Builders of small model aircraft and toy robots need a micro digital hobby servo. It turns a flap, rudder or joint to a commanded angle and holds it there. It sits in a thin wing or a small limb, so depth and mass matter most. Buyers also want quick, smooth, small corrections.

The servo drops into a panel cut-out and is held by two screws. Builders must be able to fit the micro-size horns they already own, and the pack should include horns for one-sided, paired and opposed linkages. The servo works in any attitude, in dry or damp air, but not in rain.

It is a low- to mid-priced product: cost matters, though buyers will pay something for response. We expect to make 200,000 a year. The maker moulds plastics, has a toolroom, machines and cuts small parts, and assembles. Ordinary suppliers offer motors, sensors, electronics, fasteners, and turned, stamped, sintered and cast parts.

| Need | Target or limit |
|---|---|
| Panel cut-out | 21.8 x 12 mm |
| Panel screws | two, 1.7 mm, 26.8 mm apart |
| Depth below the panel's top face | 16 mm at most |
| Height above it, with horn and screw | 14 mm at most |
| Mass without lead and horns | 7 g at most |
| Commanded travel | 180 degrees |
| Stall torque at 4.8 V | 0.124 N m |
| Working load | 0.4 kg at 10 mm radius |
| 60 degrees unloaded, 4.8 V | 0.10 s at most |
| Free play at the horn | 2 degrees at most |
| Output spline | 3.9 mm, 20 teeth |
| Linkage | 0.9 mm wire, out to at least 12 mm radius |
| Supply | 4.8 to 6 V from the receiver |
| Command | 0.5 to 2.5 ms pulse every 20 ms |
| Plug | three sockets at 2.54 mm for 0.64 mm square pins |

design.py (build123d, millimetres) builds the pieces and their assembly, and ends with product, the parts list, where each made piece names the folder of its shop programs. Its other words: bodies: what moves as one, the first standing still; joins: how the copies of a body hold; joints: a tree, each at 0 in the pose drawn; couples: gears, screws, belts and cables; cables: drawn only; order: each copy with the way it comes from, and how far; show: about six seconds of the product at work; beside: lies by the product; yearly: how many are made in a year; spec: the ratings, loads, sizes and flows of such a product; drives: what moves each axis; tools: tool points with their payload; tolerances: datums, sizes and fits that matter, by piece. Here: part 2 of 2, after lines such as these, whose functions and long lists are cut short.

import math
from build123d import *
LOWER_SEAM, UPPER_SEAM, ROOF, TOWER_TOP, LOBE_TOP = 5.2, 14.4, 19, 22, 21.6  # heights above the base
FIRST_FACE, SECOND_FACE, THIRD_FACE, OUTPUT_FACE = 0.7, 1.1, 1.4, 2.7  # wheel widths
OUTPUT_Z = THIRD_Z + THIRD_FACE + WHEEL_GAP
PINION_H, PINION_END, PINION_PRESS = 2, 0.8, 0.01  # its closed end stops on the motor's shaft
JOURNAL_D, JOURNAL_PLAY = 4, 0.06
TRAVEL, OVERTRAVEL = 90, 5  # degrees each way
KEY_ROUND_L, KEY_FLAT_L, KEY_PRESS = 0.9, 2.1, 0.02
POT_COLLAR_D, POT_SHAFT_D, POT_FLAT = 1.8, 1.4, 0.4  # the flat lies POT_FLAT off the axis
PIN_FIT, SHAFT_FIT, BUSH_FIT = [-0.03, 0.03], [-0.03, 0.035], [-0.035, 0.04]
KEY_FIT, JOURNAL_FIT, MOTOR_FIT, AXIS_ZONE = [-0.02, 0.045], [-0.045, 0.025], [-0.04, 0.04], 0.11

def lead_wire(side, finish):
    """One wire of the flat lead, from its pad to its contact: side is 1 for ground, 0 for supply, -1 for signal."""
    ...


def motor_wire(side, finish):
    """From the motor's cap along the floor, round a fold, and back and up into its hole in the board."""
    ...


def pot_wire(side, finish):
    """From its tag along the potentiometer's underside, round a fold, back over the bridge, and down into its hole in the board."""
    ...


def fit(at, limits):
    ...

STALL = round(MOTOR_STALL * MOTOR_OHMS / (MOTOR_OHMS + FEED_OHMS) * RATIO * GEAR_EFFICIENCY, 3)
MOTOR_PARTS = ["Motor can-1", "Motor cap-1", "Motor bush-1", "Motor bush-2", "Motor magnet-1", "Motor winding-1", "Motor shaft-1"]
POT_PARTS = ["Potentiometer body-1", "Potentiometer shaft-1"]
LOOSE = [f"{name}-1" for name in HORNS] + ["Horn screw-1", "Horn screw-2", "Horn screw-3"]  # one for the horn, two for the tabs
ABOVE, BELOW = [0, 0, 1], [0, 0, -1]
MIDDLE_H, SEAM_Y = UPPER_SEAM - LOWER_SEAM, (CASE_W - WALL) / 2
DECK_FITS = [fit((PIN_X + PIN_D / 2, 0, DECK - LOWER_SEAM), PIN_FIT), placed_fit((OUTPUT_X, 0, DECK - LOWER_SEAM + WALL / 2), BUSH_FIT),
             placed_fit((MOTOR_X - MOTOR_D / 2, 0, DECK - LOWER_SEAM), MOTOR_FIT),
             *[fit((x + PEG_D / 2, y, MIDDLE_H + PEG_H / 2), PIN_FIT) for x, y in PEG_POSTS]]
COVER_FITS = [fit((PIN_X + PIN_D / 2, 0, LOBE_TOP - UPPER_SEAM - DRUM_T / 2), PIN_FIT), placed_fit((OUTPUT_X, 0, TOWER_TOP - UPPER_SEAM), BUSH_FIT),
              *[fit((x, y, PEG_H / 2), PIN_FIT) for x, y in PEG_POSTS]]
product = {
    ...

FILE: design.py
    # Supply: 4.8 to 6 V from the receiver, by the red and brown wires to J1 on the board; 0.52 A at stall, 1.3 A for a moment in a reversal.
    # Logic: 3.3 V, 3 mA, from the regulator U2; it feeds the controller U1 and the potentiometer.
    # Command: a pulse of 0.5 to 2.5 ms by the orange wire to J1, and through R1 to U1.
    # Motor: from the 4 A bridge Q1 to Q4, which drives, coasts or brakes and is interlocked by Q5 and Q6, by the pads M1 and the red and blue wires.
    # Potentiometer: three wires to the pads RV1; its wiper goes past the filter C2 to the 10-bit converter of U1: 0.2 degrees or 2.3 us a count.
    # No holding brake, fuse or stop button: the servo stops when its supply is removed.
    # U1 reads the supply through R6 and R7 and holds the motor to a mean of 4.8 V, so that the gears see the same stall torque on 6 V.
    # It keeps commands within the travel, and cuts the drive after two seconds of stall, to save the winding
    # The five inner wires are soldered with the board outside the case, and fold away as it is laid on its ribs.
    "cables": [
        lead_wire(1, "#5e2a30 plastic"), lead_wire(0, "#d2302c plastic"), lead_wire(-1, "#e07a45 plastic"),
        motor_wire(1, "red plastic"), motor_wire(-1, "blue plastic"),
        pot_wire(1, "red plastic"), pot_wire(0, "yellow plastic"), pot_wire(-1, "black plastic"),
    ],
    "order": [
        {"put": ["Middle case-1"]},
        {"group": "motor", "steps": [{"put": MOTOR_PARTS}, {"put": ["Motor pinion-1"], "from": ABOVE, "travel": 5}]},
        {"put": ["@motor"], "from": BELOW, "travel": 15},
        {"put": POT_PARTS, "from": BELOW, "travel": 18},
        {"put": ["Gear pin-1"], "from": ABOVE, "travel": 10},
        {"put": ["First gear-1"], "from": ABOVE, "travel": 10},
        {"put": ["Second gear-1"], "from": ABOVE, "travel": 10},
        {"put": ["Third gear-1"], "from": ABOVE, "travel": 10},
        {"put": ["Output gear-1"], "from": ABOVE, "travel": 10},
        {"put": ["Top cover-1"], "from": ABOVE, "travel": 15},
        {"put": ["Control board-1"], "from": BELOW, "travel": 10},
        {"put": ["Plug housing-1", "Plug contact-1", "Plug contact-2", "Plug contact-3"], "from": ABOVE, "travel": 15},  # with its lead, which is soldered to the board
        {"put": ["Bottom cover-1"], "from": BELOW, "travel": 10},
        {"put": ["Case screw-1", "Case screw-2"], "from": BELOW, "travel": 20},
        {"put": ["Label-1"], "from": [0, -1, 0], "travel": 5},
        {"put": ["Label-2"], "from": [0, 1, 0], "travel": 5},
        {"put": LOOSE, "from": ABOVE, "travel": 10},  # packed loose with the servo
    ],
    "beside": LOOSE,
    "show": [
        {"move": {"output": TRAVEL}, "seconds": 1.2},
        {"move": {"output": -TRAVEL}, "seconds": 2},
        {"move": {"output": 30}, "seconds": 1.2},
        {"move": {"output": -30}, "seconds": 0.8},
        {"move": {"output": 0}, "seconds": 0.8},
    ],
    "tolerances": {
        "Middle case": {"datums": [[0, SEAM_Y, MIDDLE_H], DECK_FITS[0]["at"], DECK_FITS[1]["at"]], "features": DECK_FITS},
        "Top cover": {"datums": [[0, SEAM_Y, 0], COVER_FITS[0]["at"], COVER_FITS[1]["at"]], "features": COVER_FITS},
        "Motor pinion": {"features": [fit((0, 0, (PINION_END + PINION_H) / 2), PIN_FIT)]},
        "First gear": {"features": [fit((0, 0, FIRST_FACE), PIN_FIT)]},
        "Second gear": {"features": [fit((0, 0, SECOND_FACE), SHAFT_FIT)]},
        "Third gear": {"features": [fit((0, 0, THIRD_FACE), PIN_FIT)]},
        "Output gear": {"features": [fit((-POT_SHAFT_D / 2, 0, KEY_ROUND_L / 2), KEY_FIT), fit((JOURNAL_D / 2, 0, TOWER_TOP - OUTPUT_Z), JOURNAL_FIT)]},
    },
    "spec": {"grams": 6.4, "volts": 4.8, "loads": [{"joint": "output", "newton_metres": STALL}]},
}
